To: arm design team
Subject: kick-off, six-axis robot arm for ring mill tending

Customers who roll steel rings load and stack them by hand. They want a floor-standing six-axis industrial robot arm to take over, and so do we, at 2,000 arms a year.

Ratings
- Payload 25 kg; reach 1,831 mm from axis 1 to the wrist centre.
- Load moments allowed at the wrist: 52 N m about axes 4 and 5, 32 N m about axis 6.
- Travel and speed:
  - axis 1: ±170°, 210°/s
  - axis 2: −100° to +160°, 210°/s
  - axis 3: −90° to +180° against the lower arm, 265°/s
  - axis 4: ±200°, 420°/s
  - axis 5: ±140°, 420°/s
  - axis 6: ±270°, 720°/s
- Return to a taught point, approached from the same side, within 0.05 mm.

Fitting in
- Existing plinths take four M16 bolts on a 290 mm square. The foot, with its sockets but without the plugs, stays within 550 x 400 mm.
- Plinths and cranes limit the arm to 280 kg.
- Grippers expect a 96 mm h7 register, a 57 mm opening, eight M5 holes on a 70 mm circle and a 5 mm dowel hole.
- Gripper hoses and cables run through the forearm and wrist, with a clear way of at least 45 mm.
- The arm also brings up 6 bar air, 24 V at 1 A and six signals for the gripper.
- Our present cabinet drives it: six 200 V three-phase servo amplifiers and 24 V brake outputs.

Surroundings and upkeep
- Scale dust, oil mist and coolant. Forearm and wrist are to reach IP65.
- The mills run three shifts, so any cable must be renewable without opening a gear room.

Cost
- No more than €11,000 ex works, without the cabinet.

Processes and suppliers are open.

The designer's answer:

**What 25 kg at full stretch asks**

The payload weighs 245 N, so 52 N m puts its centre 212 mm beyond the wrist axis. I set the shoulder 75 mm ahead of axis 1 and 425 mm up, make the lower arm 840 mm, and put the forearm's axis 215 mm above the elbow with 890 mm to the wrist. That reaches 75 + 840 + √(215² + 890²) = 1,831 mm.

My mass budget is base 55 kg, turret 102, lower arm 27, elbow 32, forearm 22, wrist head 6 and harness 6, together 250 kg. Stretched out level, axis 2 holds (27 x 0.42 + 32 x 0.95 + 22 x 1.47 + 6 x 1.80 + 25 x 1.97) x 9.81, about 1,320 N m. A 3 kW motor of 12 N m through 141 to 1 at 85% gives about 1,430. A 1.5 kW motor would give only 670 and need a balancing spring, which is one more mechanism to buy and maintain. I take the larger motor and no balancer.

That margin decides materials. An iron lower arm would add about 30 kg at 0.42 m, or 120 N m, and use it all up. The links beyond axis 2 are therefore cast in aluminium A356. Base and turret don't load axis 2, so they are grey iron, which is cheaper. It can crack under a blow, so axis 1's stop pin is thinned to fold first.

Axis 3 holds about 505 N m at full stretch. A 1.5 kW motor through 111 to 1 gives 525, which is enough but close. Axis 1 turns about 220 kg m² at full stretch, and its 2,940 N m peak reaches 210°/s in about 0.3 s.

These three axes get bought cycloidal reducers whose own bearings carry the arm. Axis 2's peak of 3,670 N m tilts axis 1's bearings, which are rated for 3,920. With the arm upright, the push at the shoulder, 250 mm above them, adds enough to pass that, so the controller must hold axis 2's acceleration down. That limit isn't set yet, and needs a sum for every pose. Axis 1's peak passes through axis 2's bearings as tilt: 2,940 against 4,000.

The lower arm hangs on one side of the turret. A fork would need a second bearing at each joint. With one side, both reducer seats lie on one face and are cut in one set-up.

**A forearm that leaves room for hoses**

Putting all three wrist motors behind the elbow, with concentric shafts running forward, would fill the space the hoses need. I put the axis 5 and 6 motors in a bay on the forearm's right, beside a 50 mm tool pipe. Their leads must then cross axis 4. They wind round the pipe in a 10 mm gap, between its 53 mm outside and a 73 mm liner, so axis 4 needs a 76 mm bore.

A hollow reducer is the obvious answer there. But axis 1's hollow unit weighs 19 kg and has only a 66 mm bore. At the elbow it would push axis 2 past its 1,430 N m, and it costs far more than 52 N m justifies. A spur pair and a bought hypoid pair turn a hollow shaft in a crossed roller bearing instead, 40 to 1 in all.

The cost aim also makes me use one 0.6 kW motor size, one motor pinion and one 20 to 1 hypoid ratio for axes 4, 5 and 6. The motor gives 1.91 N m, of which I count on 75% after the gears:
- Axis 4 at 40 to 1 gives 57 N m.
- Axis 6 at 27.5 to 1 gives 39 N m. Its last stage is a mitre pair, which puts its torque on axis 5 too.
- Axis 5 must therefore hold 52 + 32 = 84 N m, and 40 to 1 is not enough. A layshaft over the axis 6 motor adds a second spur pair, making 59.8 to 1 and 85 N m.

The forearm's tube stops at 602 mm from the elbow axis. From there the tool lines cross open space into the wrist head, so they can follow axis 5. Only a neck on the right carries on, so its floor and flanges thicken on the inside, and gussets back the end wall.

**Making 2,000 a year**

The lower arm is a closed box 96 mm thick with 12 mm walls. No die could release its inside, so it is sand-cast round a core that is held through four 52 mm holes and one of 36 mm. Base, turret, elbow, forearm, wrist case and wrist head are sand-cast too, with 1.5° of draft and 3 mm of stock on machined faces. The two metal covers are open shells, so they are gravity die-cast. The hood and two motor caps are moulded in ABS. Brackets and closing plates are flat, laser-cut steel. Rings, hubs and shafts are turned, and seal tracks are hardened and ground. Hypoid and mitre pairs come as lapped sets and are set with shims.

**Stops**

Axes 1, 2 and 3 each have a pressed-in steel pin that meets cast lugs through a urethane buffer. One pin and one lug on axis 1 leave 180° − asin(27.5/164) = 170.3° each way. At peak torque the pin takes 2,940/0.164 = 17.9 kN. On axis 2 it is 3,670/0.140 = 26.2 kN.

**Getting the cables past the joints**

The harness rises through axis 1 in a steel pipe with an acetal liner. It is clamped in the base and again over the axis, so 170° spreads over 430 mm, about 395° a metre. Robot cables are commonly rated for 360° at most, so ours need a higher rating or 475 mm of free length. It then loops to the back of the lower arm and round the outside of the elbow. Air, 24 V and six signals end at a fitting and a socket on the elbow's rear plate.

The wrist's leads are separate harnesses with plugs behind that plate. Once the side cover, rear plate and bush are off, the tool pipe draws out backward and the leads can be changed.

**Assembly and service**

Base and turret are joined on a turnover stand, since the axis 1 reducer is bolted from below. The lower arm goes on with both reducers, then the elbow, the axis 4 parts and the forearm. Wrist case and wrist head are each built on a bench. The harness follows, already clamped to a bracket that slides into the base. Each gear room has a grease inlet and outlet. The axis 2 and 3 input gears are pulled onto their motor shafts by a draw bolt and come out with the motor.

**Check against the memo**

- Reach: met, 1,831 mm.
- Payload: met for holding, at most 1,320/141 = 9.4 N m of axis 2's 12 and 505/111 = 4.5 of axis 3's 5.6. Steady lifting isn't shown: axis 2 has 8% in hand and axis 3 only 4%, on budgeted masses without the harness, so I want the elbow and forearm weighed early. Castings and gears also need a life calculation for three shifts.
- Wrist moments: axis 6 met, 39 N m. Axes 4 and 5 met for holding; in the worst pose they can lift only for short spells. Their 57 and 85 N m cover the load, but I estimate that 13 kg of motors, gears and case lie about 80 mm off axis 4, another 10 N m, and that the head's own weight adds about 2 on axis 5. Lifting these 62 and 86 N m takes peak torque. Holding them takes less, since friction in the gears then helps the motor: at most 62/40 = 1.55 and 86/59.8 = 1.44 N m of its 1.91. Heat under the covers lowers that 1.91, so the mills' duty cycle must be checked with it.
- Speeds: met by the motors' rpm, to be tested under load. Axis 2 needs 35 x 141 = 4,935 rpm of 5,000. Axis 6 needs 5,225 of 6,000 when axis 5 turns as well. Lifting the full load at full stretch at 210°/s takes 1,320 x 3.67/0.85 = 5.7 kW from axis 2's 3 kW motor, and axis 3 needs 2.7 kW from 1.5. That means short bursts at best, and larger motors if the torque curves fall short near 5,000 rpm.
- Travel: met joint by joint, missed in one combination. I estimate that with the lower arm more than about 17° back, the cable loops sink below the connector box's top and brush it as axis 1 turns. A shorter loop would hang high above the arm. So the controller bars that combination from the first run, and I ask whether the mills need it. If they do, the loops must be rerouted. Axes 4 to 6 have no hard stops and rely on software limits.
- Repeatability: to be tested. On reversal, the axis 1 spur pair alone adds 0.18 mm/93 mm/36.75 x 1,831 mm, about 0.1 mm.
- Plinth: met, 343 mm wide and about 475 long with sockets.
- Mass: met, 250 kg.
- Gripper face and supplies: met, 96 mm h7, 57 mm opening, eight M5 on 70 mm and a 5 mm dowel hole, with 6 bar air, 24 V at 1 A and six signals at the elbow.
- Clear way: met, 50 mm in the forearm and 57 in the wrist.
- Cabinet: met on voltage, all motors are 200 V with 24 V brakes. Whether its amplifiers give axes 1 and 2 their 12.5 A, 34 at peak, and read these encoders is to be confirmed.
- IP65: to be tested. Lip seals, gaskets and grommets close the forearm and wrist. The motors of axes 1 to 4 stand under unsealed covers, so their own protection must be specified.
- Cable renewal: met. The elbow conduit bends tighter than is usual at axis 3's far limit, so it needs a wider loop or a more flexible conduit, then a life test.
- €11,000: not costed, and quotes must settle it before release. Iron for the heavy castings, hypoid pairs in place of hollow reducers, one wrist motor size and flat plates serve it.

One more need is missed, stops that catch a runaway: the stop pins are sized for peak torque. A runaway at full speed bends them, and preventing that is left to the speed monitor and brakes. Before release, pins, buffers and lugs must be resized and crash-tested to stop each axis by themselves from full speed at full load. On axis 1 that is ½ x 220 x 3.67² = 1,480 J, and the 0.3° to spare leaves no room for a thicker buffer, so its fixed lug must become a swinging one. Still to be worked out are the energy on axes 2 and 3, how far each buffer must give, the force that this leaves on pins and castings, and how far axis 1's lug must swing to keep ±170°. The model doesn't have these changes yet: it still has the stops sized for peak torque and axis 1's fixed lug.

design.py (build123d, millimetres) builds the pieces and their assembly, and ends with product, the parts list, where each made piece names the folder of its shop programs. Its other words: bodies: what moves as one, the first standing still; joins: how the copies of a body hold; joints: a tree, each at 0 in the pose drawn; couples: gears, screws, belts and cables; order: each copy with the way it comes from, and how far; show: about six seconds of the product at work; stands: false if it is held, hung or bolted down; mounted: what a wall, door or bench holds; yearly: how many are made in a year; spec: the ratings, loads, sizes and flows of such a product; drives: what moves each axis; tools: tool points with their payload; harnesses: wires and cables with their ends, holds and runs, cut to length. Part 1 of 5:

FILE: design.py
"""Six-axis hollow-wrist handling robot: 25 kg payload, 1,831 mm reach."""

import math
from collections import namedtuple
from functools import cache

from build123d import *


# ---------------------------------------------------------------- axes
SHOULDER_X, SHOULDER_Z = 75, 425
ARM_LENGTH, ELBOW_OFFSET, FOREARM_LENGTH, WRIST_LENGTH = 840, 215, 890, 90
LEAN, RISE = 11, 9
PASSAGE, ARM_PASSAGE = 57, 50  # clear way for tool lines through the wrist and through the forearm

LOWER = Pos(SHOULDER_X, 0, SHOULDER_Z) * Rot(0, -LEAN, 0)
ELBOW = LOWER * Pos(0, 0, ARM_LENGTH) * Rot(0, LEAN - RISE, 0)
FORE = ELBOW * Pos(0, 0, ELBOW_OFFSET)
WRIST = FORE * Pos(FOREARM_LENGTH, 0, 0)

# ---------------------------------------------------------------- shop sizes
STOCK = 3  # on cast faces that are machined
LEAD_IN = 0.5
SLIP = 0.03  # comes off a spigot, and off a shaft whose gear is keyed and bonded
MILLED_PLAY = 0.02  # a seat over 100 is beyond the boring head, so it is finish-milled to the middle of H7 and gauged
SHIM, CLAMP_GAP = 0.3, 0.2  # shims are picked from 0.1 to 0.5 at assembly; a clamp stands this clear, so that it squeezes the ring
TIGHT, PIN_FIT, GEAR_FIT, RING_FIT = 0.08, 0.04, 0.015, 0.008  # interference of a pressed tube, of a pin, of a gear's hub that goes on warm, and of a bearing's ring (k5, N7)
DOWEL_FLOAT = 1  # each way, of a dowel in its slot
DRAFT, SHUT_OFF = (math.tan(math.radians(angle)) for angle in (1.5, 4))  # of a pattern, and where a mould's halves shut on each other
PITCH = {3: 0.5, 4: 0.7, 5: 0.8, 6: 1, 8: 1.25, 10: 1.5, 12: 1.75}
TAP_DRILL = {3: 2.5, 4: 3.3, 5: 4.2, 6: 5, 8: 6.8, 10: 8.5, 12: 10.2}
CLEAR = {3: 3.4, 4: 4.5, 5: 5.5, 6: 6.6, 8: 9, 10: 11, 12: 13.5, 16: 18}
COUNTERBORE = {3: 6.5, 4: 8, 5: 10, 6: 11, 8: 14.5, 10: 17.5}
CENTRE = ((0, 0),)
UP = (Align.CENTER, Align.CENTER, Align.MIN)
DOWN = (Align.CENTER, Align.CENTER, Align.MAX)


# ---------------------------------------------------------------- planes and patterns
def top(z, x=0, y=0):
    """Looks up; sketched in (x, y)."""
    return Plane((x, y, z), (1, 0, 0), (0, 0, 1))


def under(z, x=0, y=0):
    """Looks down; sketched in (x, -y)."""
    return Plane((x, y, z), (1, 0, 0), (0, 0, -1))


def right(y, x=0, z=0):
    """Looks toward -y; sketched in (x, z)."""
    return Plane((x, y, z), (1, 0, 0), (0, -1, 0))


def left(y, x=0, z=0):
    """Looks toward +y; sketched in (x, -z)."""
    return Plane((x, y, z), (1, 0, 0), (0, 1, 0))


def front(x, y=0, z=0):
    """Looks toward +x; sketched in (y, z)."""
    return Plane((x, y, z), (0, 1, 0), (1, 0, 0))


def back(x, y=0, z=0):
    """Looks toward -x; sketched in (y, -z)."""
    return Plane((x, y, z), (0, 1, 0), (-1, 0, 0))


def radial(radius, angle, y, about=(0, 0)):
    """Looks away from an axis along y; about is (x, z)."""
    (x, z), (dx, dz) = polar(radius, angle, about), polar(1, angle)
    return Plane((x, y, z), (0, 1, 0), (dx, 0, dz))


def flipped(points):
    """The same points, as the opposite plane sketches them."""
    return [(p[0], -p[1], *p[2:]) for p in reversed(points)]


def polar(radius, angle, about=(0, 0)):
    return about[0] + radius * math.cos(math.radians(angle)), about[1] + radius * math.sin(math.radians(angle))


def circle_of(diameter, count, start=0, about=(0, 0)):
    return [polar(diameter / 2, start + 360 * k / count, about) for k in range(count)]


def shifted(points, by):
    return [(x + by[0], y + by[1]) for x, y in points]


def grid(xs, ys):
    return [(x, y) for x in xs for y in ys]


# ---------------------------------------------------------------- outlines and bodies
def spans(circles):
    """The straight runs of a belt laid anticlockwise round circles (x, y, r); r < 0 is a hollow."""
    runs = []
    for (x0, y0, r0), (x1, y1, r1) in zip(circles, [*circles[1:], circles[0]]):
        out = math.degrees(math.atan2(y1 - y0, x1 - x0) - math.acos((r0 - r1) / math.hypot(x1 - x0, y1 - y0)))
        runs.append((polar(r0, out, (x0, y0)), polar(r1, out, (x1, y1))))
    return runs


def belt(circles, inset=0):
    """The face inside that belt."""
    runs, edges = spans([(x, y, r - inset) for x, y, r in circles]), []
    for (a, b), (c, _) in zip(runs, [*runs[1:], runs[0]]):
        edges += [Edge.make_line(a, b), Edge.make_tangent_arc(b, Vector(b) - Vector(a), c)]
    return Face(Wire(edges))


def rounded(corners):
    """The belt circles of an anticlockwise polygon with corners (x, y, radius)."""
    circles = []
    for k, (x, y, r) in enumerate(corners):
        a, b = ((Vector(*corners[i % len(corners)][:2]) - Vector(x, y)).normalized() for i in (k - 1, k + 1))
        centre = Vector(x, y) + (a + b) * (r / abs(b.cross(a).Z))
        circles.append((centre.X, centre.Y, math.copysign(r, b.cross(a).Z)))
    return circles


def oblong(x0, x1, y0, y1, r):
    return rounded([(x0, y0, r), (x1, y0, r), (x1, y1, r), (x0, y1, r)])


def contour(points, share=0, inset=0):
    """The face inside a fair curve through points (x, y, bevel), each moved in by inset and a share of its bevel."""
    spots = [Vector(x, y) for x, y, _ in points]
    steps = [b - a for a, b in zip(spots, [*spots[1:], spots[0]])]
    ways = [(a / a.length**2 + b / b.length**2).normalized() for a, b in zip([steps[-1], *steps], steps)]
    moved = [s + Vector(-w.Y, w.X) * (inset + share * p[2]) for s, w, p in zip(spots, ways, points)]
    knots = [sum(s.length for s in steps[:k]) for k in range(len(steps) + 1)]
    return Face(Wire([Edge.make_spline(moved, periodic=True, parameters=knots)]))


def lofted(sections, ruled=False):
    return Solid.make_loft([s.outer_wire() for s in sections], ruled)


def drafted(plane, circles, *heights):
    """A prism through those heights that is widest on the plane."""
    return lofted([plane.offset(h) * belt(circles, abs(h) * DRAFT) for h in heights], ruled=True)


def turned(plane, profile):
    """A body of revolution about the plane's normal, from (diameter, height) corners."""
    section = Face(Wire.make_polygon([plane.from_local_coords((0, d / 2, h)) for d, h in profile]))
    return Solid.revolve(section, 360, Axis(plane.origin, plane.z_dir))


def plug(plane, *steps):
    """A solid body of revolution through (diameter, height) steps."""
    return turned(plane, [(0, steps[0][1]), *steps, (0, steps[-1][1])])


# ---------------------------------------------------------------- machined features
# A piece's machining is a table: for each side, its plane and the cuts, which run down from "start" to "end" above that plane.
Cut = namedtuple("Cut", "kind size start end at blend", defaults=(0,))


def faced(circles, level=0, stock=STOCK + 3):
    return Cut("face", circles, level + stock, level, CENTRE)


def pocket(circles, depth, start=0, blend=0):
    """blend: radius between floor and wall."""
    return Cut("pocket", circles, start, start - depth, CENTRE, blend)


def zero_mark(inner, outer, angle, about=(0, 0), start=0):
    """A radial notch, 2 wide and deep. Each axis has a pair that takes one blade at its zero; that fixes the motor's turn, and the encoder the rest"""
    return pocket([(*polar(r, angle, about), 1) for r in (inner, outer)], 2, start)


def trench(inside, outside, depth, start=0):
    """A ring groove in a floor."""
    return Cut("trench", (inside, outside), start, start - depth, CENTRE)


def undercut(d, depth, start=0):
    """A bore that a disc cutter makes behind a lip."""
    return Cut("undercut", d, start, start - depth, CENTRE)


def recess(d, depth, at=CENTRE, start=0):
    return Cut("recess", d, start, start - depth, at)


def seat(d, depth, at=CENTRE, start=0):
    """A locating bore with a lead-in."""
    return Cut("seat", d + MILLED_PLAY * (d > 100), start, start - depth, at)


def drilled(d, depth, at=CENTRE, start=0):
    return Cut("drill", d, start, start - depth, at)


def sunk(d, depth, at=CENTRE, start=0):
    """A counterbore or spot face."""
    return Cut("sink", d, start, start - depth, at)


def reamed(d, depth, at=CENTRE, start=0):
    return Cut("ream", d, start, start - depth, at)


def dowel_seats(d, depth, hole, slot):
    """Of a piece on two dowels: a reamed hole locates it, and a slot that points at the hole clocks it, so the dowels' distance may scatter."""
    heading = math.degrees(math.atan2(slot[1] - hole[1], slot[0] - hole[0]))
    ends = [(*polar(side * DOWEL_FLOAT, heading, slot), (d + MILLED_PLAY) / 2) for side in (-1, 1)]
    return [reamed(d, depth, [hole]), Cut("slot", ends, 0, -depth, CENTRE)]


def tapped(m, depth, at=CENTRE, start=0):
    return Cut("tap", m, start, start - depth, at)


def port(m, depth, at=CENTRE, start=0):
    """A hole of that depth, tapped at its mouth."""
    return Cut("port", m, start, start - depth, at)


def thread_end(cut):
    return cut.start - 1.5 * cut.size if cut.kind == "port" else cut.end


def pilot(cut):
    """Diameter and bottom of the hole that is drilled for a cut."""
    if cut.kind in ("tap", "port"):
        return TAP_DRILL[cut.size], cut.end - 3 * PITCH[cut.size] * (cut.kind == "tap")
    return (cut.size - 0.2, cut.end - 1.5) if cut.kind == "ream" else (cut.size, cut.end)


def cutter(cut):
    """What one cut takes away."""
    if cut.kind in ("face", "pocket", "slot"):
        room = Solid.extrude(top(cut.end) * belt(cut.size), (0, 0, cut.start - cut.end))
        return room.fillet(cut.blend, room.edges().group_by(Axis.Z)[0]) if cut.blend else room
    if cut.kind == "trench":
        return turned(Plane.XY, [*((d, cut.start) for d in cut.size), *((d, cut.end) for d in cut.size[::-1])])
    profile = [(0, cut.start), (cut.size, cut.start), (cut.size, thread_end(cut)), (0, cut.end)]
    if cut.kind == "seat":
        profile[1:2] = [(cut.size + 2 * LEAD_IN, cut.start), (cut.size, cut.start - LEAD_IN)]
    if cut.kind in ("drill", "tap", "port", "ream"):
        d, bottom = pilot(cut)
        profile[3:] = [(d, thread_end(cut)), (d, bottom)] * (cut.kind != "drill") + [(0, bottom - d / 2 * math.tan(math.radians(20)))]
    return turned(Plane.XY, profile)


def machine(sides):
    """Takes a table of cuts out of the part that is being built."""
    for plane, cuts in sides.values():
        add([cutter(cut).move(plane.location * Pos(x, y)) for cut in cuts for x, y in cut.at], mode=Mode.SUBTRACT)


# ---------------------------------------------------------------- standard parts
CAP_HEAD = {3: (5.5, 2.5), 4: (7, 3), 5: (8.5, 4), 6: (10, 5), 8: (13, 6), 10: (16, 8), 12: (18, 10)}  # ISO 4762: head, key
BUTTON_HEAD = {3: (5.7, 2), 4: (7.6, 2.5), 5: (9.5, 3), 6: (10.5, 4)}  # ISO 7380: head, key
KEY = {10: (3, 1.2), 13: (5, 2), 14: (5, 2), 24: (8, 3)}  # DIN 6885 by shaft: width, height above the shaft
KEY_PLAY = 0.2
CENTRE_HOLE = {14: (5, 12.5), 24: (8, 19)}  # DIN 332-D by shaft: thread, depth


@cache
def make_screw(standard, m, length):
    head, key = (CAP_HEAD if standard == "ISO4762" else BUTTON_HEAD)[m]
    crown = [(head, 0.9 * m), (head - 0.2 * m, m)] if standard == "ISO4762" else [(head, 0.08 * m), (0.9 * head, 0.22 * m), (0.5 * head, 0.55 * m)]
    with BuildPart() as screw:
        add(plug(Plane.XY, (0.8 * m, -length), (m, 0.1 * m - length), (m, 0), (head, 0), *crown))
        with BuildSketch(top(crown[-1][1])):
            RegularPolygon(key / 2, 6, major_radius=False)
        extrude(amount=-0.55 * crown[-1][1], mode=Mode.SUBTRACT)
    return screw.part


@cache
def make_grub_screw(m):
    """As long as it is thick."""
    with BuildPart() as screw:
        add(plug(Plane.XY, (0.8 * m, -m), (m, -0.9 * m), (m, 0)))
        with BuildSketch():
            RegularPolygon(m / 4, 6, major_radius=False)
        extrude(amount=-m / 2, mode=Mode.SUBTRACT)
    return screw.part


def revolved(profile):
    with BuildPart() as piece:
        with BuildSketch(Plane.YZ):
            with BuildLine():
                Polyline(*[(d / 2, z) for d, z in profile], close=True)
            make_face()
        revolve(axis=Axis.Z)
    return piece.part


@cache
def make_ring(bore, outside, width):
    return revolved([(bore, 0), (outside, 0), (outside, width), (bore, width)])


@cache
def make_dowel(d=5, length=12):
    return revolved([(0, 0), (d - 1, 0), (d, 0.5), (d, length - 0.5), (d - 1, length), (0, length)])


PULL_DOWEL, PULL_THREAD, DOWEL_FIT = (6, 16), (4, 6), 0.012  # ISO 8735: diameter and length; thread and its depth; m6


def make_pull_dowel():
    with BuildPart() as dowel:
        add(make_dowel(PULL_DOWEL[0] + DOWEL_FIT, PULL_DOWEL[1]))
        with Locations(top(PULL_DOWEL[1])):
            Hole(PULL_THREAD[0] / 2, PULL_THREAD[1])
    return dowel.part


@cache
def make_race(size, outer):
    bore, outside, width = size
    middle, vee, edge = (bore + outside) / 2 + (0.04 if outer else -0.04), min(width, (outside - bore) / 2) / 4, outside if outer else bore
    eased = edge + (-0.6 if outer else 0.6)
    return revolved([(middle, 0), (eased, 0), (edge, 0.3), (edge, width - 0.3), (eased, width), (middle, width), (middle, width / 2 + vee), (middle + 2 * vee, width / 2), (middle, width / 2 - vee)])


@cache
def make_seal(shaft, outside, width):
    section = outside - shaft
    return revolved([(shaft + 0.3 * section, 0), (outside, 0), (outside, width), (outside - 0.25 * section, width), (outside - 0.25 * section, 0.3 * width),
                     (shaft + 0.45 * section, 0.3 * width), (shaft + 0.3 * section, 0.9 * width), (shaft, 0.9 * width), (shaft, 0.7 * width)])


CORD, GROOVE_WIDTH, GROOVE_DEPTH = 1.5, 2.1, 1.2  # O-rings are squeezed 20% and fill 70% of the groove


@cache
def make_o_ring(bore, cord=CORD):
    """At its free size, in a groove above z = 0."""
    with BuildPart() as ring:
        with Locations(top(GROOVE_DEPTH * cord / CORD - cord / 2)):
            Torus((bore + cord) / 2, cord / 2)
    return ring.part


def groove(bore, plane=Plane.XY):
    return turned(plane, [(bore, 0), (bore + 2 * GROOVE_WIDTH, 0), (bore + 2 * GROOVE_WIDTH, GROOVE_DEPTH), (bore, GROOVE_DEPTH)])


@cache
def make_post(m, length, stud):
    """Hexagon standoff, tapped at the top, with a stud below."""
    with BuildPart() as post:
        with BuildSketch():
            RegularPolygon({3: 5.5, 4: 7, 6: 10}[m] / 2, 6, major_radius=False)
        extrude(amount=length)
        Cylinder(m / 2, stud, align=DOWN)
        with Locations(top(length)):
            Hole(m / 2, 2.25 * m)
    return post.part


LOCK_NUT = (15, 25, 5)  # KM2, M15 x 1


@cache
def make_lock_nut():
    with BuildPart() as nut:
        add(make_ring(*LOCK_NUT))
        with PolarLocations(LOCK_NUT[1] / 2, 4):
            Box(4, 4, LOCK_NUT[2], align=UP, mode=Mode.SUBTRACT)
    return nut.part


def key_block(shaft, z0, z1, play=0):
    """A parallel key on the +x side of a shaft, or with play its keyway."""
    width, proud = KEY[shaft]
    return Solid.make_box(shaft / 2 + proud + play, width, z1 - z0, Plane((0, -width / 2, z0)))


Clamp = namedtuple("Clamp", "bore length width height pitch")  # DIN 3015-1
CLAMP, CLAMP_PLATE = Clamp(25, 50, 30, 36, 33), 3  # its two halves, which close after the harness is laid, are drawn as one
SLEEVE_CLAMP = CLAMP._replace(bore=19)  # where the harness has no conduit


@cache
def make_clamp(c):
    """The bundle runs along x."""
    with BuildPart() as block:
        with BuildSketch():
            RectangleRounded(c.width, c.length, 5)
            with GridLocations(0, c.pitch, 1, 2):
                Circle(CLEAR[6] / 2, mode=Mode.SUBTRACT)
        extrude(amount=c.height)
        add(plug(front(0, 0, c.height / 2), (c.bore + 2, -c.width / 2), (c.bore, 2 - c.width / 2), (c.bore, c.width / 2 - 2), (c.bore + 2, c.width / 2)), mode=Mode.SUBTRACT)
    return block.part


HOSE, HOSE_GUARD = 6, 10  # the tool's air line, thin enough to bear J1's twist, and the conduit that it runs in outside
Clip = namedtuple("Clip", "bore width screw reach")  # DIN 3016-1
CABLE_CLIP, HOSE_CLIP, CLIP_BAND = Clip(7, 9, 4, 12), Clip(HOSE_GUARD, 15, 6, CLAMP.pitch / 2), 1


@cache
def make_clip(c):
    """The screw stands on the origin, and the bundle runs along x."""
    with BuildPart() as clip:
        with Locations((0, c.reach / 2 - 2.5)):
            Box(c.width, c.reach + 5, 2 * CLIP_BAND, align=UP)
        with Locations(front(0, c.reach, c.bore / 2 + CLIP_BAND)):
            Cylinder(c.bore / 2 + CLIP_BAND - 0.1, c.width)
            Cylinder(c.bore / 2, c.width, mode=Mode.SUBTRACT)
        Hole(CLEAR[c.screw] / 2)
    return clip.part


def clamp_holes(x=0, y=0, turn=0):
    return circle_of(CLAMP.pitch, 2, turn - 90, (x, y))


def make_clamp_plate():
    return plate(oblong(-CLAMP.width / 2, CLAMP.width / 2, -24, 24, 5), CLAMP_PLATE, [(7, clamp_holes())])


Grommet = namedtuple("Grommet", "seat body flange length holes")  # the seat squeezes the body; holes: (x, y, diameter)
GROMMET_FLANGE = 2


def make_grommet(g):
    """Slit, so that it closes round the finished leads; its flange stands on z = 0."""
    with BuildPart() as grommet:
        add(plug(Plane.XY, (g.seat - 1, -g.length), (g.body, 3 - g.length), (g.body, 0), (g.flange, 0), (g.flange, GROMMET_FLANGE)))
        for x, y, d in g.holes:
            with Locations((x, y)):
                Hole(d / 2)
    return grommet.part


AIR_THREAD, AIR_HEXAGON, AIR_NUT, AIR_REACH = 14, 17, 5, 22


def make_air_fitting(angled):
    """Bulkhead push-in fitting; its hexagon stands on the plate's inner face, and the angled one leaves toward +x."""
    mouth = front(AIR_REACH, 0, AIR_REACH) if angled else top(AIR_REACH)
    with BuildPart() as fitting:
        with BuildSketch():
            RegularPolygon(AIR_HEXAGON / 2, 6, major_radius=False)
        extrude(amount=AIR_NUT)
        add(plug(Plane.XY, (11, -16), (11, -11), (AIR_THREAD, -11), (AIR_THREAD, 0), (13, 0), (13, AIR_REACH)))
        if angled:
            add(plug(mouth, (11, 0), (12, -1), (12, -AIR_REACH - 7)))
        add([plug(Plane.XY, (HOSE, -16), (HOSE, -8), (5, -8), (5, AIR_REACH + (3 if angled else -3))), plug(mouth, (4, -AIR_REACH), (4, 0))], mode=Mode.SUBTRACT)
    return fitting.part


@cache
def make_air_nut():
    with BuildPart() as nut:
        with BuildSketch():
            RegularPolygon(AIR_HEXAGON / 2, 6, major_radius=False)
            Circle(AIR_THREAD / 2, mode=Mode.SUBTRACT)
        extrude(amount=AIR_NUT)
    return nut.part


# ---------------------------------------------------------------- servomotors: flange on z = 0, shaft down
Motor = namedtuple("Motor", "side pilot circle screw flange stator brake length shaft reach socket")
BIG_MOTOR = Motor(130, 110, 145, 8, 12, 135, 192, 228, 24, 50, (30, 64))
ELBOW_MOTOR = Motor(90, 80, 100, 6, 10, 145, 185, 211, 14, 30, (24, 42))
SMALL_MOTOR = Motor(60, 50, 70, 5, 7, 80, 108, 123, 14, 30, (11, 24))
J4_MOTOR = SMALL_MOTOR._replace(socket=(19, 34))  # it stands outside the castings, so it has sealed round sockets
PILOT_DEPTH = 5


def motor_holes(motor, about=(0, 0), turn=0):
    return circle_of(motor.circle, 4, 45 + turn, about)


@cache
def make_motor_stator(m):
    with BuildPart() as stator:
        with BuildSketch():
            Rectangle(m.side, m.side)
            Circle(m.circle / 2 + m.screw + 1, mode=Mode.INTERSECT)
            with Locations(*motor_holes(m)):
                Circle(CLEAR[m.screw] / 2, mode=Mode.SUBTRACT)
        extrude(amount=m.flange)
        with BuildSketch():
            RegularPolygon(m.side / 2 - 1, 8, major_radius=False, rotation=22.5)
        extrude(amount=m.stator)
        add(plug(Plane.XY, (m.pilot - 1, -PILOT_DEPTH), (m.pilot - SLIP, LEAD_IN - PILOT_DEPTH), (m.pilot - SLIP, 0)))
        add(groove(m.pilot + 2), mode=Mode.SUBTRACT)
        bore, gap = m.shaft + 0.06, 0.55 * m.side + 1
        add(plug(Plane.XY, (bore, -PILOT_DEPTH), (bore, m.flange), (gap, m.flange), (gap, m.stator - 8), (bore, m.stator - 8), (bore, m.stator)), mode=Mode.SUBTRACT)
    return stator.part


@cache
def make_motor_rotor(m):
    """Keyed shaft with a tapped end, magnet drum, brake disc and code disc."""
    with BuildPart() as rotor:
        add(plug(Plane.XY, (m.shaft - 1, -m.reach), (m.shaft - SLIP, LEAD_IN - m.reach), (m.shaft - SLIP, -PILOT_DEPTH - 2), (m.shaft, -PILOT_DEPTH - 1), (m.shaft, m.brake + 6)))
        for share, z0, z1 in ((0.55, m.flange + 0.1, m.stator - 8.1), (0.6, m.stator + 0.5, m.stator + 5), (0.4, m.brake + 4, m.brake + 6)):
            add(plug(Plane.XY, (share * m.side, z0), (share * m.side, z1)))
        add(key_block(m.shaft, 1 - m.reach, 1 - m.reach / 3))
        with Locations(under(-m.reach)):
            Hole(CENTRE_HOLE[m.shaft][0] / 2, CENTRE_HOLE[m.shaft][1])
    return rotor.part


@cache
def make_motor_brake(m):
    """The brake's housing, with the block for the power and encoder sockets on +x."""
    with BuildPart() as brake:
        with BuildSketch(top(m.stator)):
            RegularPolygon(m.side / 2 - 1, 8, major_radius=False, rotation=22.5)
            Circle(m.shaft / 2 + 0.5, mode=Mode.SUBTRACT)
        extrude(amount=m.brake - m.stator)
        with Locations((m.side / 2 - 1 + m.socket[0] / 2, 0, m.brake)):
            Box(*m.socket, m.socket[0] + 4, align=DOWN)
        with Locations(top(m.stator)):
            Cylinder(0.3 * m.side + 1, 5.5, align=UP, mode=Mode.SUBTRACT)
    return brake.part


@cache
def make_motor_encoder(m):
    with BuildPart() as encoder:
        for share, height in ((0.47, 0.4), (0.34, 1)):
            with BuildSketch(top(m.brake)):
                RegularPolygon(share * m.side, 8, major_radius=False, rotation=22.5)
            extrude(amount=height * (m.length - m.brake))
        chamfer(encoder.edges().group_by(Axis.Z)[-1], m.side / 30)
        with Locations(top(m.brake)):
            Cylinder(0.25 * m.side, 10, align=UP, mode=Mode.SUBTRACT)
        # wells of the screws that hold the flange and the cap
        for share, start in ((0.44, 22.5), (0.35, 67.5)):
            with Locations(top(m.brake + 0.3 * (m.length - m.brake))), PolarLocations(share * m.side, 4, start):
                Cylinder(m.side / 36, m.length - m.brake, align=UP, mode=Mode.SUBTRACT)
    return encoder.part


# ---------------------------------------------------------------- cycloidal reducers: carrier's face on z = 0
Reducer = namedtuple("Reducer", "carrier disc race body spigot flange thick ring_circle ring_screw carrier_circle carrier_screw crank_circle crank sun bore o_ring")
J1_REDUCER = Reducer(200, 9, 12, 250, 214, 272, 19, 232, 8, 150, 10, 132, 18, 80, 80.1, 217)
J2_REDUCER = Reducer(190, 12, 12, 204, 204, 238, 14, 221, 8, 144, 10, 104, 20, 20, 40.1, 205)
J3_REDUCER = Reducer(128, 9, 8, 136, 136, 162, 10, 149, 6, 104, 8, 68, 14, 14, 26.1, 137)
ECCENTRIC, PLANET_WIDTH, DISC_Z, SPIGOT = 1.2, 8, 22, 6
GREASE_WAY, DRAIN_AT, DRAIN_O_RING = 7, (52, 62), 10  # where J1's old grease passes from the carrier into the base


def reducer_length(r):
    return 40 + 2 * r.disc


def ring_face(r):
    """Height of the pin ring's mounting face."""
    return reducer_length(r) - (0 if r is J1_REDUCER else 4)


def ring_holes(r):
    holes = circle_of(r.ring_circle, 16, 11.25)
    return holes[1:-1] if r is J1_REDUCER else holes  # on J1, two give way to the motor pinion


def carrier_holes(r):
    if r is J1_REDUCER:
        return [polar(r.carrier_circle / 2, post + step) for post in (60, 180, 300) for step in (-27, -9, 9, 27)]
    return [polar(r.carrier_circle / 2, side + step) for side in (0, 90, 180, 270) for step in (-21, 0, 21)]


def carrier_posts(r, grow=0):
    return [belt([(*polar(r.crank_circle / 2 + 2, post + step), 0.55 * r.crank + grow) for step in (-16, 16)]) for post in (60, 180, 300)]


def make_pin_ring(r):
    face, bore, pins = ring_face(r), r.carrier + 2, r.carrier - 8
    with BuildPart() as ring:
        add(revolved([(r.carrier + 0.2, 5), (r.body, 5), (r.body, face - r.thick), (r.flange - 2, face - r.thick), (r.flange, face - r.thick + 1), (r.flange, face), (r.spigot - SLIP, face),
                      (r.spigot - SLIP, face + SPIGOT - 1), (r.spigot - 1, face + SPIGOT - 0.5), (bore, face + SPIGOT - 0.5), (bore, DISC_Z + 2 * r.disc), (pins, DISC_Z + 2 * r.disc),
                      (pins, DISC_Z), (bore, DISC_Z), (bore, 9), (r.carrier + 0.2, 9)]))
        add(groove(r.o_ring, under(face)), mode=Mode.SUBTRACT)
        with Locations(*ring_holes(r)):
            Cylinder(CLEAR[r.ring_screw] / 2, face, align=UP, mode=Mode.SUBTRACT)
            Cylinder(COUNTERBORE[r.ring_screw] / 2, face - r.thick, align=UP, mode=Mode.SUBTRACT)
    return ring.part


def make_carrier(r):
    length, neck, upper = reducer_length(r), r.carrier - 2 * r.race, DISC_Z + 2 * r.disc
    with BuildPart() as carrier:
        add(revolved([(r.bore, 0), (r.carrier - 1, 0), (r.carrier - SLIP, LEAD_IN), (r.carrier - SLIP, 10), (neck, 10), (neck, DISC_Z), (r.bore, DISC_Z)]))
        extrude([top(DISC_Z) * post for post in carrier_posts(r)], 2 * r.disc)
        add(revolved([(r.bore, upper), (neck, upper), (neck, upper + 12), (r.carrier, upper + 12), (r.carrier, length), (r.bore, length)]))
        add(groove((BIG_MOTOR if r is J1_REDUCER else SMALL_MOTOR).pilot + 2), mode=Mode.SUBTRACT)  # for a motor's size of O-ring, inside the screws
        with Locations(*carrier_holes(r)):
            Cylinder(r.carrier_screw / 2, 19, align=UP, mode=Mode.SUBTRACT)
        with Locations(top(12)), PolarLocations(r.crank_circle / 2, 3):
            Cylinder(r.crank / 2, length, align=UP, mode=Mode.SUBTRACT)
        with PolarLocations(r.bore / 2, 3, 60):  # ways for the grease, beside the input gear
            Cylinder(GREASE_WAY / 2, length, align=UP, mode=Mode.SUBTRACT)
        if r is J1_REDUCER:  # grease enters through the upper flange, spreads along a groove on each side of the discs, and leaves opposite through the lower flange
            (x, y), middle = DRAIN_AT, 2 * math.hypot(*DRAIN_AT)
            channel = trench(middle - GREASE_WAY - 1, middle + GREASE_WAY + 1, 2)
            machine({"in": (under(upper), [channel, drilled(GREASE_WAY, length - upper, [(x, -y)])]), "out": (top(DISC_Z), [channel, drilled(GREASE_WAY, DISC_Z, [(-x, -y)])])})
            add(groove(DRAIN_O_RING, top(0, -x, -y)), mode=Mode.SUBTRACT)
    return carrier.part


def make_main_bearing(r):
    return make_ring(r.carrier - 2 * r.race + 0.08, r.carrier + 2, 11.96)


@cache
def make_cycloid_disc(r):
    """Drawn to its pitch circle."""
    with BuildPart() as disc:
        with BuildSketch():
            with Locations((0, ECCENTRIC)):
                Circle(r.carrier / 2 - 4.3 - ECCENTRIC)
                Circle(r.bore / 2 + 4, mode=Mode.SUBTRACT)
                with PolarLocations(r.crank_circle / 2, 3):
                    Circle(r.crank / 2 + 3, mode=Mode.SUBTRACT)
                add(carrier_posts(r, 2 * ECCENTRIC), mode=Mode.SUBTRACT)
        extrude(amount=r.disc - 0.55)
    return disc.part


@cache
def make_crank(r):
    """Two eccentrics, and the planet wheel drawn to its pitch circle."""
    length = reducer_length(r)
    with BuildPart() as crank:
        add(plug(Plane.XY, (r.crank, 12), (r.crank, length + 0.5), (r.crank_circle - r.sun - 0.6, length + 0.5), (r.crank_circle - r.sun - 0.6, length + PLANET_WIDTH)))
        with Locations((0, -ECCENTRIC, DISC_Z), (0, ECCENTRIC, DISC_Z + r.disc)):
            Cylinder(r.crank / 2 + 3, r.disc, align=UP)
    return crank.part


def sun_end(r):
    return reducer_length(r) + PLANET_WIDTH + 1


def make_input_gear(r, motor):
    """Keyed sleeve and sun pinion. A draw bolt pulls it onto the end of the motor's shaft, and it touches only the planets, so its place along the axis is free."""
    sleeve, end, neck = r.bore - 2, motor.reach - MOTOR_WALL, DISC_Z + 2 * r.disc
    with BuildPart() as gear:
        add(plug(Plane.XY, (sleeve, -18), (sleeve, neck), (r.sun, neck), (r.sun, sun_end(r))))
        add([plug(Plane.XY, (motor.shaft, -18), (motor.shaft, end)), key_block(motor.shaft, -18, end, KEY_PLAY)], mode=Mode.SUBTRACT)
        Hole(CLEAR[CENTRE_HOLE[motor.shaft][0]] / 2)
    return gear.part


MOTOR_WALL = 26  # between a carrier and its motor
CENTRE_GEAR_Z, CENTRE_GEAR_BORE, CENTRE_GEAR_HOLES = 76, 76, circle_of(90, 6)


def make_hollow_input(r=J1_REDUCER):
    collar = [(r.sun, DISC_Z + 0.1), (r.sun + 4, DISC_Z + 0.1), (r.sun + 4, DISC_Z + 2 * r.disc - 0.1), (r.sun, DISC_Z + 2 * r.disc - 0.1)]
    with BuildPart() as shaft:
        add(revolved([(66, 8), (r.sun, 8), *collar, (r.sun, CENTRE_GEAR_Z - 9), (102, CENTRE_GEAR_Z - 9), (102, CENTRE_GEAR_Z), (CENTRE_GEAR_BORE - SLIP, CENTRE_GEAR_Z), (CENTRE_GEAR_BORE - SLIP, CENTRE_GEAR_Z + 8), (66, CENTRE_GEAR_Z + 8)]))
        with Locations(top(CENTRE_GEAR_Z)), Locations(*CENTRE_GEAR_HOLES):
            Cylinder(2.5, 9, align=DOWN, mode=Mode.SUBTRACT)
    return shaft.part


# ---------------------------------------------------------------- turned pieces and spur gears
Round = namedtuple("Round", "outside inside cones", defaults=((),))  # steps of (diameter, from, to), upward; cones: the edges (diameter, height) that a seal's lip or a cable rides over


def lead_in(d, z, cones):
    """Depth and length of an edge's chamfer; a cone is as DIN 3760 asks, unless it lists its own, for a narrow seal."""
    length = 4 if d <= 70 else 4.5 if d <= 95 else 5.5
    return next((cone[2:] or (length / 2, length) for cone in cones if cone[:2] == (d, z)), (LEAD_IN, LEAD_IN))


def stepped(steps, sign, cones=()):
    """The corners of those steps, with a lead-in on each edge that stands out; sign is 1 outside and -1 in a bore."""
    corners = []
    for k, (d, z0, z1) in enumerate(steps):
        free = [not 0 <= n < len(steps) or sign * (d - steps[n][0]) > 2 * LEAD_IN for n in (k - 1, k + 1)]
        (depth0, length0), (depth1, length1) = (lead_in(d, z, cones) for z in (z0, z1))
        corners += [(d - 2 * sign * depth0, z0), (d, z0 + length0)] if free[0] else [(d, z0)]
        corners += [(d, z1 - length1), (d - 2 * sign * depth1, z1)] if free[1] else [(d, z1)]
    return list(dict.fromkeys(corners))


def lathed(shape, sides=None):
    outside = stepped(shape.outside, 1, shape.cones)
    inside = stepped(shape.inside, -1, shape.cones) or [(0, outside[0][1]), (0, outside[-1][1])]
    with BuildPart() as piece:
        add(revolved(outside + inside[::-1]))
        machine(sides or {})
    return piece.part


Gear = namedtuple("Gear", "module teeth width bore")
J1_PINION, CENTRE_GEAR = Gear(1.5, 36, 22, 24), Gear(1.5, 124, 14, CENTRE_GEAR_BORE)
SPUR_WIDTH, WHEEL_BORE = 10, 13
PINION = Gear(0.8, 32, SPUR_WIDTH, SMALL_MOTOR.shaft)
LAY_WHEEL, LAY_PINION = (Gear(PINION.module, teeth, SPUR_WIDTH, 10) for teeth in (41, 24))
J4_WHEEL, J5_WHEEL, J6_WHEEL = (Gear(PINION.module, teeth, SPUR_WIDTH, WHEEL_BORE) for teeth in (64, 56, 44))
PRESSURE_ANGLE, BACKLASH = 20, 0.06  # in modules, off each wheel
CENTRE_GEAR_CUTS = {"top": (top(CENTRE_GEAR.width), [drilled(CLEAR[5], CENTRE_GEAR.width + 0.5, CENTRE_GEAR_HOLES), sunk(COUNTERBORE[5], 6, CENTRE_GEAR_HOLES)])}


def centres(a, b):
    return a.module * (a.teeth + b.teeth) / 2


def mesh(driver, wheel, toward, driver_turn=0):
    """How far a wheel is turned so that it meshes; toward: its bearing from the driver."""
    return toward + 180 + 180 / wheel.teeth + (toward - driver_turn) * driver.teeth / wheel.teeth


def gear_room(g):
    return math.ceil(g.module * (g.teeth + 2) + 2)


def gear_blank(g):
    return Round([(g.module * (g.teeth + 2), 0, g.width)], [(g.bore, 0, g.width)])


@cache
def make_gear(g):
    pitch = g.module * g.teeth / 2
    base, root, tip = pitch * math.cos(math.radians(PRESSURE_ANGLE)), pitch - 1.25 * g.module, pitch + 1.1 * g.module

    def half_tooth(r):
        roll = [math.tan(a) - a for a in (math.radians(PRESSURE_ANGLE), math.acos(min(base / r, 1)))]
        return math.degrees((math.pi / 2 - BACKLASH) * g.module / (2 * pitch) + roll[0] - roll[1])

    start = max(base, root)
    radii = [start + (tip - start) * share for share in (0, 0.12, 0.35, 0.65, 1)]
    edges = []
    for k in range(g.teeth):
        middle, after = 360 * k / g.teeth, 360 * (k + 1) / g.teeth
        up, down = ([polar(r, middle + side * half_tooth(r)) for r in radii] for side in (-1, 1))
        gap = [down[0], *[polar(root, middle + half_tooth(start)), polar(root, after - half_tooth(start))] * (root < base), polar(start, after - half_tooth(start))]
        edges += [Edge.make_spline([Vector(p) for p in up]), Edge.make_line(up[-1], down[-1]), Edge.make_spline([Vector(p) for p in down[::-1]]), *map(Edge.make_line, gap, gap[1:])]
    with BuildPart() as gear:
        extrude(Face(Wire(edges)), g.width)
        add(lathed(gear_blank(g)), mode=Mode.INTERSECT)
        if g is CENTRE_GEAR:
            machine(CENTRE_GEAR_CUTS)
        else:
            add(key_block(g.bore, 0, g.width, KEY_PLAY), mode=Mode.SUBTRACT)
    return gear.part


Flat = namedtuple("Flat", "outline thickness holes taps windows", defaults=((), ()))  # holes and taps: (diameter, points)


def plate(outline, thickness, holes, taps=(), windows=()):
    with BuildPart() as piece:
        with BuildSketch():
            if len(outline) == 1:
                Circle(outline[0][2])
            else:
                add(belt(outline))
            for window in windows:
                add(belt(window), mode=Mode.SUBTRACT)
            for d, points in (*holes, *taps):
                with Locations(*points):
                    Circle(d / 2, mode=Mode.SUBTRACT)
        extrude(amount=thickness)
    return piece.part


Gasket = namedtuple("Gasket", "corners thickness fitted holes", defaults=((),))


def gasket(g):
    return plate(rounded(g.corners), g.thickness, g.holes)


def casting(body, core, sides):
    with BuildPart() as piece:
        add(body)
        add(core, mode=Mode.SUBTRACT)
        machine(sides)
    return piece.part


# ---------------------------------------------------------------- catalogue units
Taper = namedtuple("Taper", "bore outside width inner outer roller rollers lean")  # widths in all and of each ring; the rollers' diameter, number and angle
TAPER, CROSS_TAPER = Taper(15, 35, 11.75, 11, 10, 4.7, 14, 11), Taper(25, 42, 12, 12, 9, 4, 21, 11)  # 30202 and 32905
TAPER_CORNER, TAPER_FIT = 0.6, 0.012  # the inner rings sit on m5


def roller_cone(t):
    """Height where the cones meet, the distance from there to a roller's middle, and the roller's own taper."""
    reach = (t.bore + t.outside) / 4 / math.sin(math.radians(t.lean))
    return t.width - 0.53 * t.inner - reach * math.cos(math.radians(t.lean)), reach, math.atan(t.roller / 2 / reach)


@cache
def make_taper_outer_ring(t):
    apex, _, half = roller_cone(t)
    slope = math.tan(math.radians(t.lean) + half)
    with BuildPart() as ring:
        Cylinder(t.outside / 2, t.outer, align=UP)
        fillet(ring.edges().filter_by(GeomType.CIRCLE).sort_by(Axis.Z)[0], TAPER_CORNER)
        Cone(0.04 - apex * slope, 0.04 + (t.outer - apex) * slope, t.outer, align=UP, mode=Mode.SUBTRACT)
    return ring.part


@cache
def make_taper_inner_ring(t):
    apex, reach, half = roller_cone(t)
    slope = math.tan(math.radians(t.lean) - half)
    long = 0.68 * t.inner
    low, high = t.width - 0.87 * t.inner, t.width - 0.19 * t.inner  # the raceway lies between two ribs
    r_low, r_high = (low - apex) * slope + 0.05, (high - apex) * slope + 0.05
    cage = (t.bore + t.outside) / 4 + 0.2 * t.roller
    flare = 0.41 * t.inner * math.tan(math.radians(t.lean))
    with BuildPart() as ring:
        with Locations((0, 0, (low + high) / 2)):
            Cone(cage - flare, cage + flare, 0.82 * t.inner)
            Cone(cage - flare - 0.12 * t.roller, cage + flare - 0.12 * t.roller, 0.82 * t.inner, mode=Mode.SUBTRACT)
        with Locations(*[Rot(0, 0, 360 * k / t.rollers) * Pos(0, 0, apex) * Rot(0, t.lean, 0) * Pos(0, 0, reach) for k in range(t.rollers)]):
            Cone((reach - long / 2) * math.tan(half), (reach + long / 2) * math.tan(half), long)
        with BuildSketch(Plane.XZ):
            Polygon((t.bore / 2, t.width - t.inner), (r_low + 0.12 * t.roller, t.width - t.inner), (r_low + 0.12 * t.roller, low), (r_low, low), (r_high, high),
                    (r_high + 0.35 * t.roller, high), (r_high + 0.35 * t.roller, t.width), (t.bore / 2, t.width), align=None)
        revolve(axis=Axis.Z)
        fillet(ring.edges().filter_by(GeomType.CIRCLE).group_by(Axis.Z)[-1].sort_by(SortBy.RADIUS)[0], TAPER_CORNER)
    return ring.part


NEEDLE_BEARING_BORE = 15  # shaft diameter, inside the needles
NEEDLE_BEARING_OD = 21  # outside diameter, once pressed in
NEEDLE_BEARING_L = 12  # width
NEEDLE_BEARING_NEEDLE = 2  # needle diameter
NEEDLE_BEARING_N = 20  # needles
NEEDLE_BEARING_WALL = 1.0  # cup wall


def make_needle_bearing_cup():
    with BuildPart() as cup:
        Cylinder(NEEDLE_BEARING_OD / 2, NEEDLE_BEARING_L)
        fillet(cup.edges().filter_by(GeomType.CIRCLE), 0.8 * NEEDLE_BEARING_WALL)  # drawn and rolled over
        Cylinder(NEEDLE_BEARING_OD / 2 - NEEDLE_BEARING_WALL, NEEDLE_BEARING_L - 2 * NEEDLE_BEARING_WALL, mode=Mode.SUBTRACT)
        Cylinder(NEEDLE_BEARING_BORE / 2 + 0.2 * NEEDLE_BEARING_NEEDLE, NEEDLE_BEARING_L, mode=Mode.SUBTRACT)  # the lips keep the cage in
    return Pos(0, 0, NEEDLE_BEARING_L / 2) * cup.part


def make_needle_bearing_needles():
    middle, room = (NEEDLE_BEARING_BORE + NEEDLE_BEARING_NEEDLE) / 2, NEEDLE_BEARING_L - 2 * NEEDLE_BEARING_WALL
    with BuildPart() as needles:
        Cylinder(middle + 0.25 * NEEDLE_BEARING_NEEDLE, room - 0.2)  # the cage
        Cylinder(middle - 0.2 * NEEDLE_BEARING_NEEDLE, room, mode=Mode.SUBTRACT)
        with PolarLocations(middle, NEEDLE_BEARING_N):
            Cylinder(NEEDLE_BEARING_NEEDLE / 2 - 0.01, room - 0.4 * NEEDLE_BEARING_NEEDLE - 0.6)
    return Pos(0, 0, NEEDLE_BEARING_L / 2) * needles.part


PARALLEL_KEY_B = 3  # width
PARALLEL_KEY_H = 3  # height
PARALLEL_KEY_L = 8  # length over the round ends
PARALLEL_KEY_CHAMFER = 0.2  # chamfer of the long edges


def make_parallel_key_key():
    with BuildPart() as key:
        with BuildSketch():
            SlotOverall(PARALLEL_KEY_L, PARALLEL_KEY_B)
        extrude(amount=PARALLEL_KEY_H)
        chamfer(key.faces().sort_by(Axis.Z)[0].edges() + key.faces().sort_by(Axis.Z)[-1].edges(), PARALLEL_KEY_CHAMFER)
    return key.part


# ---------------------------------------------------------------- end stops of J1, J2 and J3
# A pin, pressed deep into its casting, meets a lug square on through a urethane buffer. It bears the drive's peak torque (18 kN on J1, 26 on J2) without yielding.
# A runaway at full speed is for the controller's speed monitor and the brakes; it bends the pin, which is then drawn by its M10 thread.
# J1's lug and seat are grey iron, so its pin has a long shank and a thinner free end, which folds before either can crack
STOP_PIN_D, STOP_PIN_LENGTH, STOP_TIP_Y, STOP_LUG_Y = 25, 70, -111, -92
J1_PIN_D, J1_PIN_LENGTH, J1_PIN_CONE = 21, 78, 4
J1_STOP_RADIUS, J1_STOP_OUT = 164, 38
J1_BOSS_X, J1_BOSS_HALF = (-188, -120), 42  # round the pin's seat, under the J1 motor's pad
STOP_SHANK = STOP_PIN_D + PIN_FIT
STOP_PIN = Round([(STOP_SHANK, -STOP_PIN_LENGTH, 0)], [(TAP_DRILL[10], -STOP_PIN_LENGTH, 0)])
J1_PIN = Round([(STOP_SHANK, -J1_PIN_LENGTH, -J1_STOP_OUT), (J1_PIN_D, -J1_STOP_OUT, 0)], [(TAP_DRILL[10], -J1_PIN_LENGTH, 0)],
               [(STOP_SHANK, -J1_STOP_OUT, (STOP_SHANK - J1_PIN_D) / 2, J1_PIN_CONE)])
STOP_PIN_CUTS = {"tip": (top(0), [tapped(10, 12)])}
BUFFER, J1_BUFFER = (STOP_PIN_D - 0.4, 35, 20), (J1_PIN_D - 0.4, 29, 20)  # they are stretched over the pins
J2_STOP, J3_STOP = (140, 266), (102, 15)  # radius and angle about the axis
J2_RANGE, J3_RANGE = (-100, 160), (-90, 180)


def make_stop_pin(pin):
    return lathed(pin, STOP_PIN_CUTS)


# ================================================================ base and J1
FOOT, FOOT_HEIGHT, FOOT_PITCH = 343, 22, 290
BASE_TOP, BASE_CEILING, BASE_BACK, BASE_SIDE, BOX_HALF, BOX_TOP = 150, 124, -247, 146, 113, 200
CARRIER_Z, J1_CARRIER_HOLES = BASE_TOP - 3, [(-x, -y) for x, y in carrier_holes(J1_REDUCER)]
J1_LUG_X, J1_LUG_HALF, J1_LUG_ROOT, J1_LUG_TOP = (135, 190), 13, 164, 184  # the buffer meets the middle of a milled flank, above its fillet
J1_OUTLET = left(123, DRAIN_AT[0], 132)
FRONT_EYES, REAR_EYES, TUNNEL_TOP = grid((156,), (-104, 104)), grid((-160,), (-84, 84)), 146  # M12 for ISO 3266 eyebolts, which come out once the robot stands
FRAME_EARTH_AT, FRAME_EARTH_Y = (-226, 48), 115
FOOT_HOLES = grid(*[(-FOOT_PITCH / 2, FOOT_PITCH / 2)] * 2)  # for M16 floor bolts
FOOT_PINS = grid((-65, 65), (-161, 161))  # for locating pins
# The harness is clamped to its bracket outside the base. The bracket slides in on the tunnel's floor, and is screwed down just behind the connector plate
BASE_CLAMP_X, TUNNEL_FLOOR, BRACKET, SLIDE_HOLES = -64, 14, 8, grid((-206,), (-36, 36))
HARNESS_BRACKET = Flat([(*SLIDE_HOLES[0], 10), (BASE_CLAMP_X + 10, -20, 5), (BASE_CLAMP_X + 10, 20, 5), (*SLIDE_HOLES[1], 10)], BRACKET, [(CLEAR[6], SLIDE_HOLES)], [(6, clamp_holes(BASE_CLAMP_X))])
PANEL = 4  # thickness of the steel plates
PANEL_HOLES = grid((-104, 104), (28, 100, 172)) + grid((-40, 40), (192,))
HATCH_X, HATCH_Z = -10, 60
HATCH_HOLES = grid((-42, 42), (0,))
CABLE_PIPE = Round([(72, 0, 4), (62 + TIGHT, 4, 24), (60, 24, 138)], [(52, 0, 138)], [(60, 138)])
PIPE_LINER = Round([(51.6, -6, 108), (52 + TIGHT, 108, 138), (55, 138, 160)], [(45, -6, 160)], [(45, -6), (45, 160)])  # keeps the harness off steel and iron
PIPE_SEAL = (60, 80, 8)


def connector_box():
    """With the core's print behind it."""
    return drafted(top(-STOCK), oblong(BASE_BACK - 50, -200, -BOX_HALF - 5, BOX_HALF + 5, 8), 0, BOX_TOP + STOCK)

@cache
def base_body():
    half = FOOT / 2
    edge = [(-half, -half, 24), (-108, -half, 8), (-100, 12 - half, 6), (-84, 12 - half, 4), (-78, -half, 4), (-52, -half, 4), (-46, 12 - half, 4)]
    edge += [(-x, y, r) for x, y, r in reversed(edge)]
    with BuildPart() as body:
        add(drafted(top(-STOCK), rounded(edge + flipped(edge)), 0, FOOT_HEIGHT + STOCK))
        # pedestal
        add(lofted([top(z) * belt(oblong(-w, w, -w, w, r)) for z, w, r in ((20, 146, 84), (28, 140, 80), (118, 130, 76), (BASE_TOP + STOCK, 129, 76))], ruled=True))
        # gussets toward the rear feet
        add(lofted([top(20) * belt(oblong(-130, -70, -147, 147, 12)), top(140) * belt(oblong(-100, -74, -132, 132, 10))]))
        # front buttress, and on it the J1 stop lug with its beak
        add(lofted([top(20) * belt(oblong(100, 160, -62, 62, 14)), top(142) * belt(oblong(100, 142, -48, 48, 12))]))
        rows = ((20, 168, 34), (128, 165, 29), (J1_LUG_ROOT - 6, J1_LUG_X[1] + 1, 26), (J1_LUG_TOP, J1_LUG_X[1], 19))  # z, front, half width
        add(lofted([top(z) * belt(oblong(122 + z * DRAFT, x, -half, half, 8)) for z, x, half in rows], ruled=True))
        # cable tunnel and connector box
        add(drafted(top(-STOCK), oblong(-220, -90, -108, 108, 10), 0, TUNNEL_TOP + STOCK))
        add(lofted([top(140) * belt(oblong(-230, -182, -102, 102, 6)), top(184) * belt(oblong(-230, -202, -98, 98, 6))]))
        add(connector_box())
        # pad of the hatch
        add(drafted(top(20), oblong(HATCH_X - 58, HATCH_X + 58, 110, BASE_SIDE + 5, 6), 0, 80))
    return body.part


@cache
def base_core():
    with BuildPart() as core:
        add(lofted([top(z) * belt(oblong(-w, w, -w, w, 66)) for z, w in ((-40, 126), (-STOCK, 128), (BASE_CEILING - 8, 117), (BASE_CEILING - STOCK, 112))], ruled=True))
        extrude(front(-270) * belt(oblong(-92, 92, TUNNEL_FLOOR, 132, 12)), 190)
        extrude(front(-270) * belt(rounded([(-96, 13, 12), (96, 13, 12), (92, 183, 12), (-92, 183, 12)])), 52)
        add(connector_box().split(back(BASE_BACK - STOCK)))
        extrude(left(100, HATCH_X, HATCH_Z) * belt(oblong(-30, 30, -22, 22, 10)), BASE_SIDE - 98)
        # leaves the bosses of the rear eyebolts
        for x, y in REAR_EYES:
            add(drafted(top(140), [(x, y, 16), (x, 1.2 * y, 16)], -26, 0), mode=Mode.SUBTRACT)
    return core.part


def beak_core():
    """It stands in front of the foot and forms the underside of the stop lug's beak."""
    return drafted(top(-STOCK), oblong(150, 220, -42, 42, 8), -30, 0, J1_LUG_ROOT) - base_body()


BASE_CUTS = {
    "underside": (under(0), [
        faced(oblong(-290, 205, -205, 205, 30)),
        drilled(CLEAR[16], FOOT_HEIGHT + 1, FOOT_HOLES),
        reamed(8, FOOT_HEIGHT + 1, FOOT_PINS),
        tapped(12, FOOT_HEIGHT + 4, FRONT_EYES),
        tapped(6, TUNNEL_FLOOR + 2, SLIDE_HOLES),
        recess(76, 6, start=6 - BASE_CEILING),
        sunk(COUNTERBORE[10], 9, J1_CARRIER_HOLES, 6 - BASE_CEILING)]),
    "top": (top(BASE_TOP), [
        pocket(oblong(104, 132, -44, 44, 11), 29, 35),
        pocket(oblong(104, J1_LUG_X[0], -44, 44, 11), 35, 35, 3),
        *(pocket(oblong(J1_LUG_X[0] - 16, J1_LUG_X[1] + 16, y, y + 24, 11), J1_LUG_TOP + 1 - J1_LUG_ROOT, J1_LUG_TOP + 1 - BASE_TOP, 3) for y in (J1_LUG_HALF, -J1_LUG_HALF - 24)),
        zero_mark(J1_LUG_X[0] + 1, J1_LUG_X[0] + 15, 0, start=J1_LUG_TOP - BASE_TOP),
        pocket(oblong(-132, 132, -132, 132, 70), 6, 6),
        seat(J1_REDUCER.carrier, BASE_TOP - CARRIER_Z),
        seat(62, 24, start=CARRIER_Z - BASE_TOP),
        drilled(CLEAR[10], 21, J1_CARRIER_HOLES, CARRIER_Z - BASE_TOP),
        drilled(6, CARRIER_Z - J1_OUTLET.origin.Z, [DRAIN_AT], CARRIER_Z - BASE_TOP),
        sunk(32, 4, FOOT_HOLES + FRONT_EYES, FOOT_HEIGHT + 2 - BASE_TOP),
        sunk(32, 4, REAR_EYES, TUNNEL_TOP + 2 - BASE_TOP),
        tapped(12, 22, REAR_EYES, TUNNEL_TOP - 2 - BASE_TOP)]),
    "back": (back(BASE_BACK), [faced(oblong(-150, 150, -232, 32, 30), stock=10), tapped(5, 11, flipped(PANEL_HOLES))]),
    "left": (left(BASE_SIDE), [
        pocket(oblong(HATCH_X - 60, HATCH_X + 72, -52 - HATCH_Z, -FOOT_HEIGHT - 2, 11), 7, 7),
        tapped(5, 11, shifted(HATCH_HOLES, (HATCH_X, -HATCH_Z))),
        sunk(16, 9, [(DRAIN_AT[0], -J1_OUTLET.origin.Z)], J1_OUTLET.origin.Y + 9 - BASE_SIDE),
        sunk(18, 4, flipped([FRAME_EARTH_AT]), FRAME_EARTH_Y + 4 - BASE_SIDE),
        tapped(6, 12, flipped([FRAME_EARTH_AT]), FRAME_EARTH_Y - BASE_SIDE)]),
}
BASE_PORTS = {"J1 outlet": (J1_OUTLET, [port(8, J1_OUTLET.origin.Y - DRAIN_AT[1] + 4)])}


def make_base():
    return casting(base_body(), base_core(), BASE_CUTS | BASE_PORTS)


def make_harness_bracket():
    return plate(*HARNESS_BRACKET)


def make_cable_pipe():
    return lathed(CABLE_PIPE)


def make_pipe_liner():
    return lathed(PIPE_LINER)


HATCH_FLAT = Flat(oblong(-54, 54, -34, 32, 8), PANEL, [(CLEAR[5], HATCH_HOLES)])


def make_hatch():
    return plate(*HATCH_FLAT)


# The connector plate is sketched in (y, z), seen from inside
POWER_AT, SIGNAL_AT, BATTERY_AT, BOARD_AT, EARTH_AT = (0, 52), (-76, 56), (0, 158), (0, 108), (72, 36)
SOCKET_HOLES, SIGNAL_HOLES, BATTERY_HOLES, BOARD_HOLES = grid((-51.5, 51.5), (-16, 16)), grid((-10, 10), (-10, 10)), grid((-66, 66), (0,)), grid((-52, 52), (-13, 13))
BOARD, BOARD_POST, BATTERY_LEADS = (112, 34, 1.6), 8, 40
AIR_IN_AT, TOOL_IN_AT, EARTH_WASHER = (-76, 104), (76, 108), (4.3, 8, 0.5)
PANEL_TAPS = [(4, shifted(SOCKET_HOLES, POWER_AT) + shifted(BATTERY_HOLES, BATTERY_AT) + [EARTH_AT]), (3, shifted(SIGNAL_HOLES, SIGNAL_AT) + shifted(SIGNAL_HOLES, TOOL_IN_AT) + shifted(BOARD_HOLES, BOARD_AT))]
CONNECTOR_PLATE = Flat(oblong(-BOX_HALF, BOX_HALF, 4, BOX_TOP, 6), PANEL, [(CLEAR[5], PANEL_HOLES), (20, [SIGNAL_AT]), (AIR_THREAD + 1, [AIR_IN_AT]), (14, [*shifted([(BATTERY_LEADS, 0)], BATTERY_AT), TOOL_IN_AT])],
                       PANEL_TAPS, [oblong(-43, 43, POWER_AT[1] - 18, POWER_AT[1] + 18, 3)])


def make_connector_plate():
    return plate(*CONNECTOR_PLATE)


def make_power_socket():
    """Bulkhead housing, size 16 B, with its insert."""
    with BuildPart() as socket:
        add(plate(oblong(-56.5, 56.5, -21.5, 21.5, 4), 4, [(CLEAR[4], SOCKET_HOLES)]))
        extrude(belt(oblong(-46.5, 46.5, -21.5, 21.5, 4)), 28)
        extrude(top(16) * belt(oblong(-43, 43, -18, 18, 3)), 12, mode=Mode.SUBTRACT)
        Box(82, 33, 14, align=DOWN)
    return socket.part


def make_signal_socket():
    """M23 flange socket."""
    with BuildPart() as socket:
        add(plate(oblong(-13.5, 13.5, -13.5, 13.5, 3), 3, [(CLEAR[3], SIGNAL_HOLES)]))
        add(revolved([(0, -10), (19, -10), (19, 0), (22, 0), (22, 22), (18, 22), (18, 10), (0, 10)]))
    return socket.part


@cache
def make_tool_socket():
    """M12 flange socket, A-coded."""
    with BuildPart() as socket:
        add(plate(oblong(-13, 13, -13, 13, 3), 3, [(CLEAR[3], SIGNAL_HOLES)]))
        add(revolved([(0, -10), (13, -10), (13, 0), (15, 0), (15, 14), (12, 14), (12, 6), (0, 6)]))
    return socket.part


def make_battery_box():
    with BuildPart() as box:
        add(plate(oblong(-72, 72, -12, 12, 5), 4, [(CLEAR[4], BATTERY_HOLES)]))
        extrude(belt(oblong(-58, 58, -28, 28, 5)), 32)
        fillet(box.edges().group_by(Axis.Z)[-1], 3)
        with Locations((BATTERY_LEADS, 0)):
            Cylinder(6, 6, align=DOWN)
    return box.part


BOARD_OUTLINE, BOARD_HOLE = oblong(-BOARD[0] / 2, BOARD[0] / 2, -BOARD[1] / 2, BOARD[1] / 2, 2), 3.2


def make_encoder_board():
    return plate(BOARD_OUTLINE, BOARD[2], [(BOARD_HOLE, BOARD_HOLES)])


# ================================================================ turret, J2 and the hood
TURRET_BOTTOM, TURRET_DECK, TURRET_DISC = CARRIER_Z + ring_face(J1_REDUCER), 254, 280
J1_MOTOR_ANGLE, J1_MOTOR_Z = 135, 268
J1_MOTOR_AT = polar(centres(J1_PINION, CENTRE_GEAR), J1_MOTOR_ANGLE)
J2_FACE, J2_MOTOR_Y = -84, -26
J2_CARRIER_Y, TURRET_PARTING = J2_MOTOR_Y - MOTOR_WALL, J2_MOTOR_Y + STOCK
SCALLOP_Y = -110
GEAR_ROOM = 36  # depth, under the deck
BARREL = [(SHOULDER_X, SHOULDER_Z, 143), (158, 338, 38)]  # round about J2, with a chin
TURRET_CLAMP_AT, TURRET_CLAMP_Z, TURRET_CLAMP_TURN = (-96, -27), 376, 35
AXIS_CLAMP_AT = (-10, 504)  # x, z; it holds the harness upright over J1, so that the twist spreads along 430 mm
J2_STOP_AT = polar(*J2_STOP, (SHOULDER_X, SHOULDER_Z))
CROWN_EYE_AT, CROWN_EYE_Z = (SHOULDER_X - 4, -48), 565  # M12, for an eyebolt when the hood is off
CROWN_PAD_Z, CROWN_PAD_HOLES = 560, grid((29, 48), (CROWN_EYE_AT[1],))  # for the bracket of a user's lines
J2_INLET = radial(142.4, 122, -43, (SHOULDER_X, SHOULDER_Z))  # grease goes in beside the motor's shaft, and out through the lower arm
GUARD_X, GUARD_Y, GUARD_Z = 4, -134, 219
GUARD_HOLES = grid((-20, 24), (0,))
J1_PLUGS = [(-56, -12), (36, 50)]  # a vent for the first fill, and the grease inlet; the outlet is in the base, under the reducer
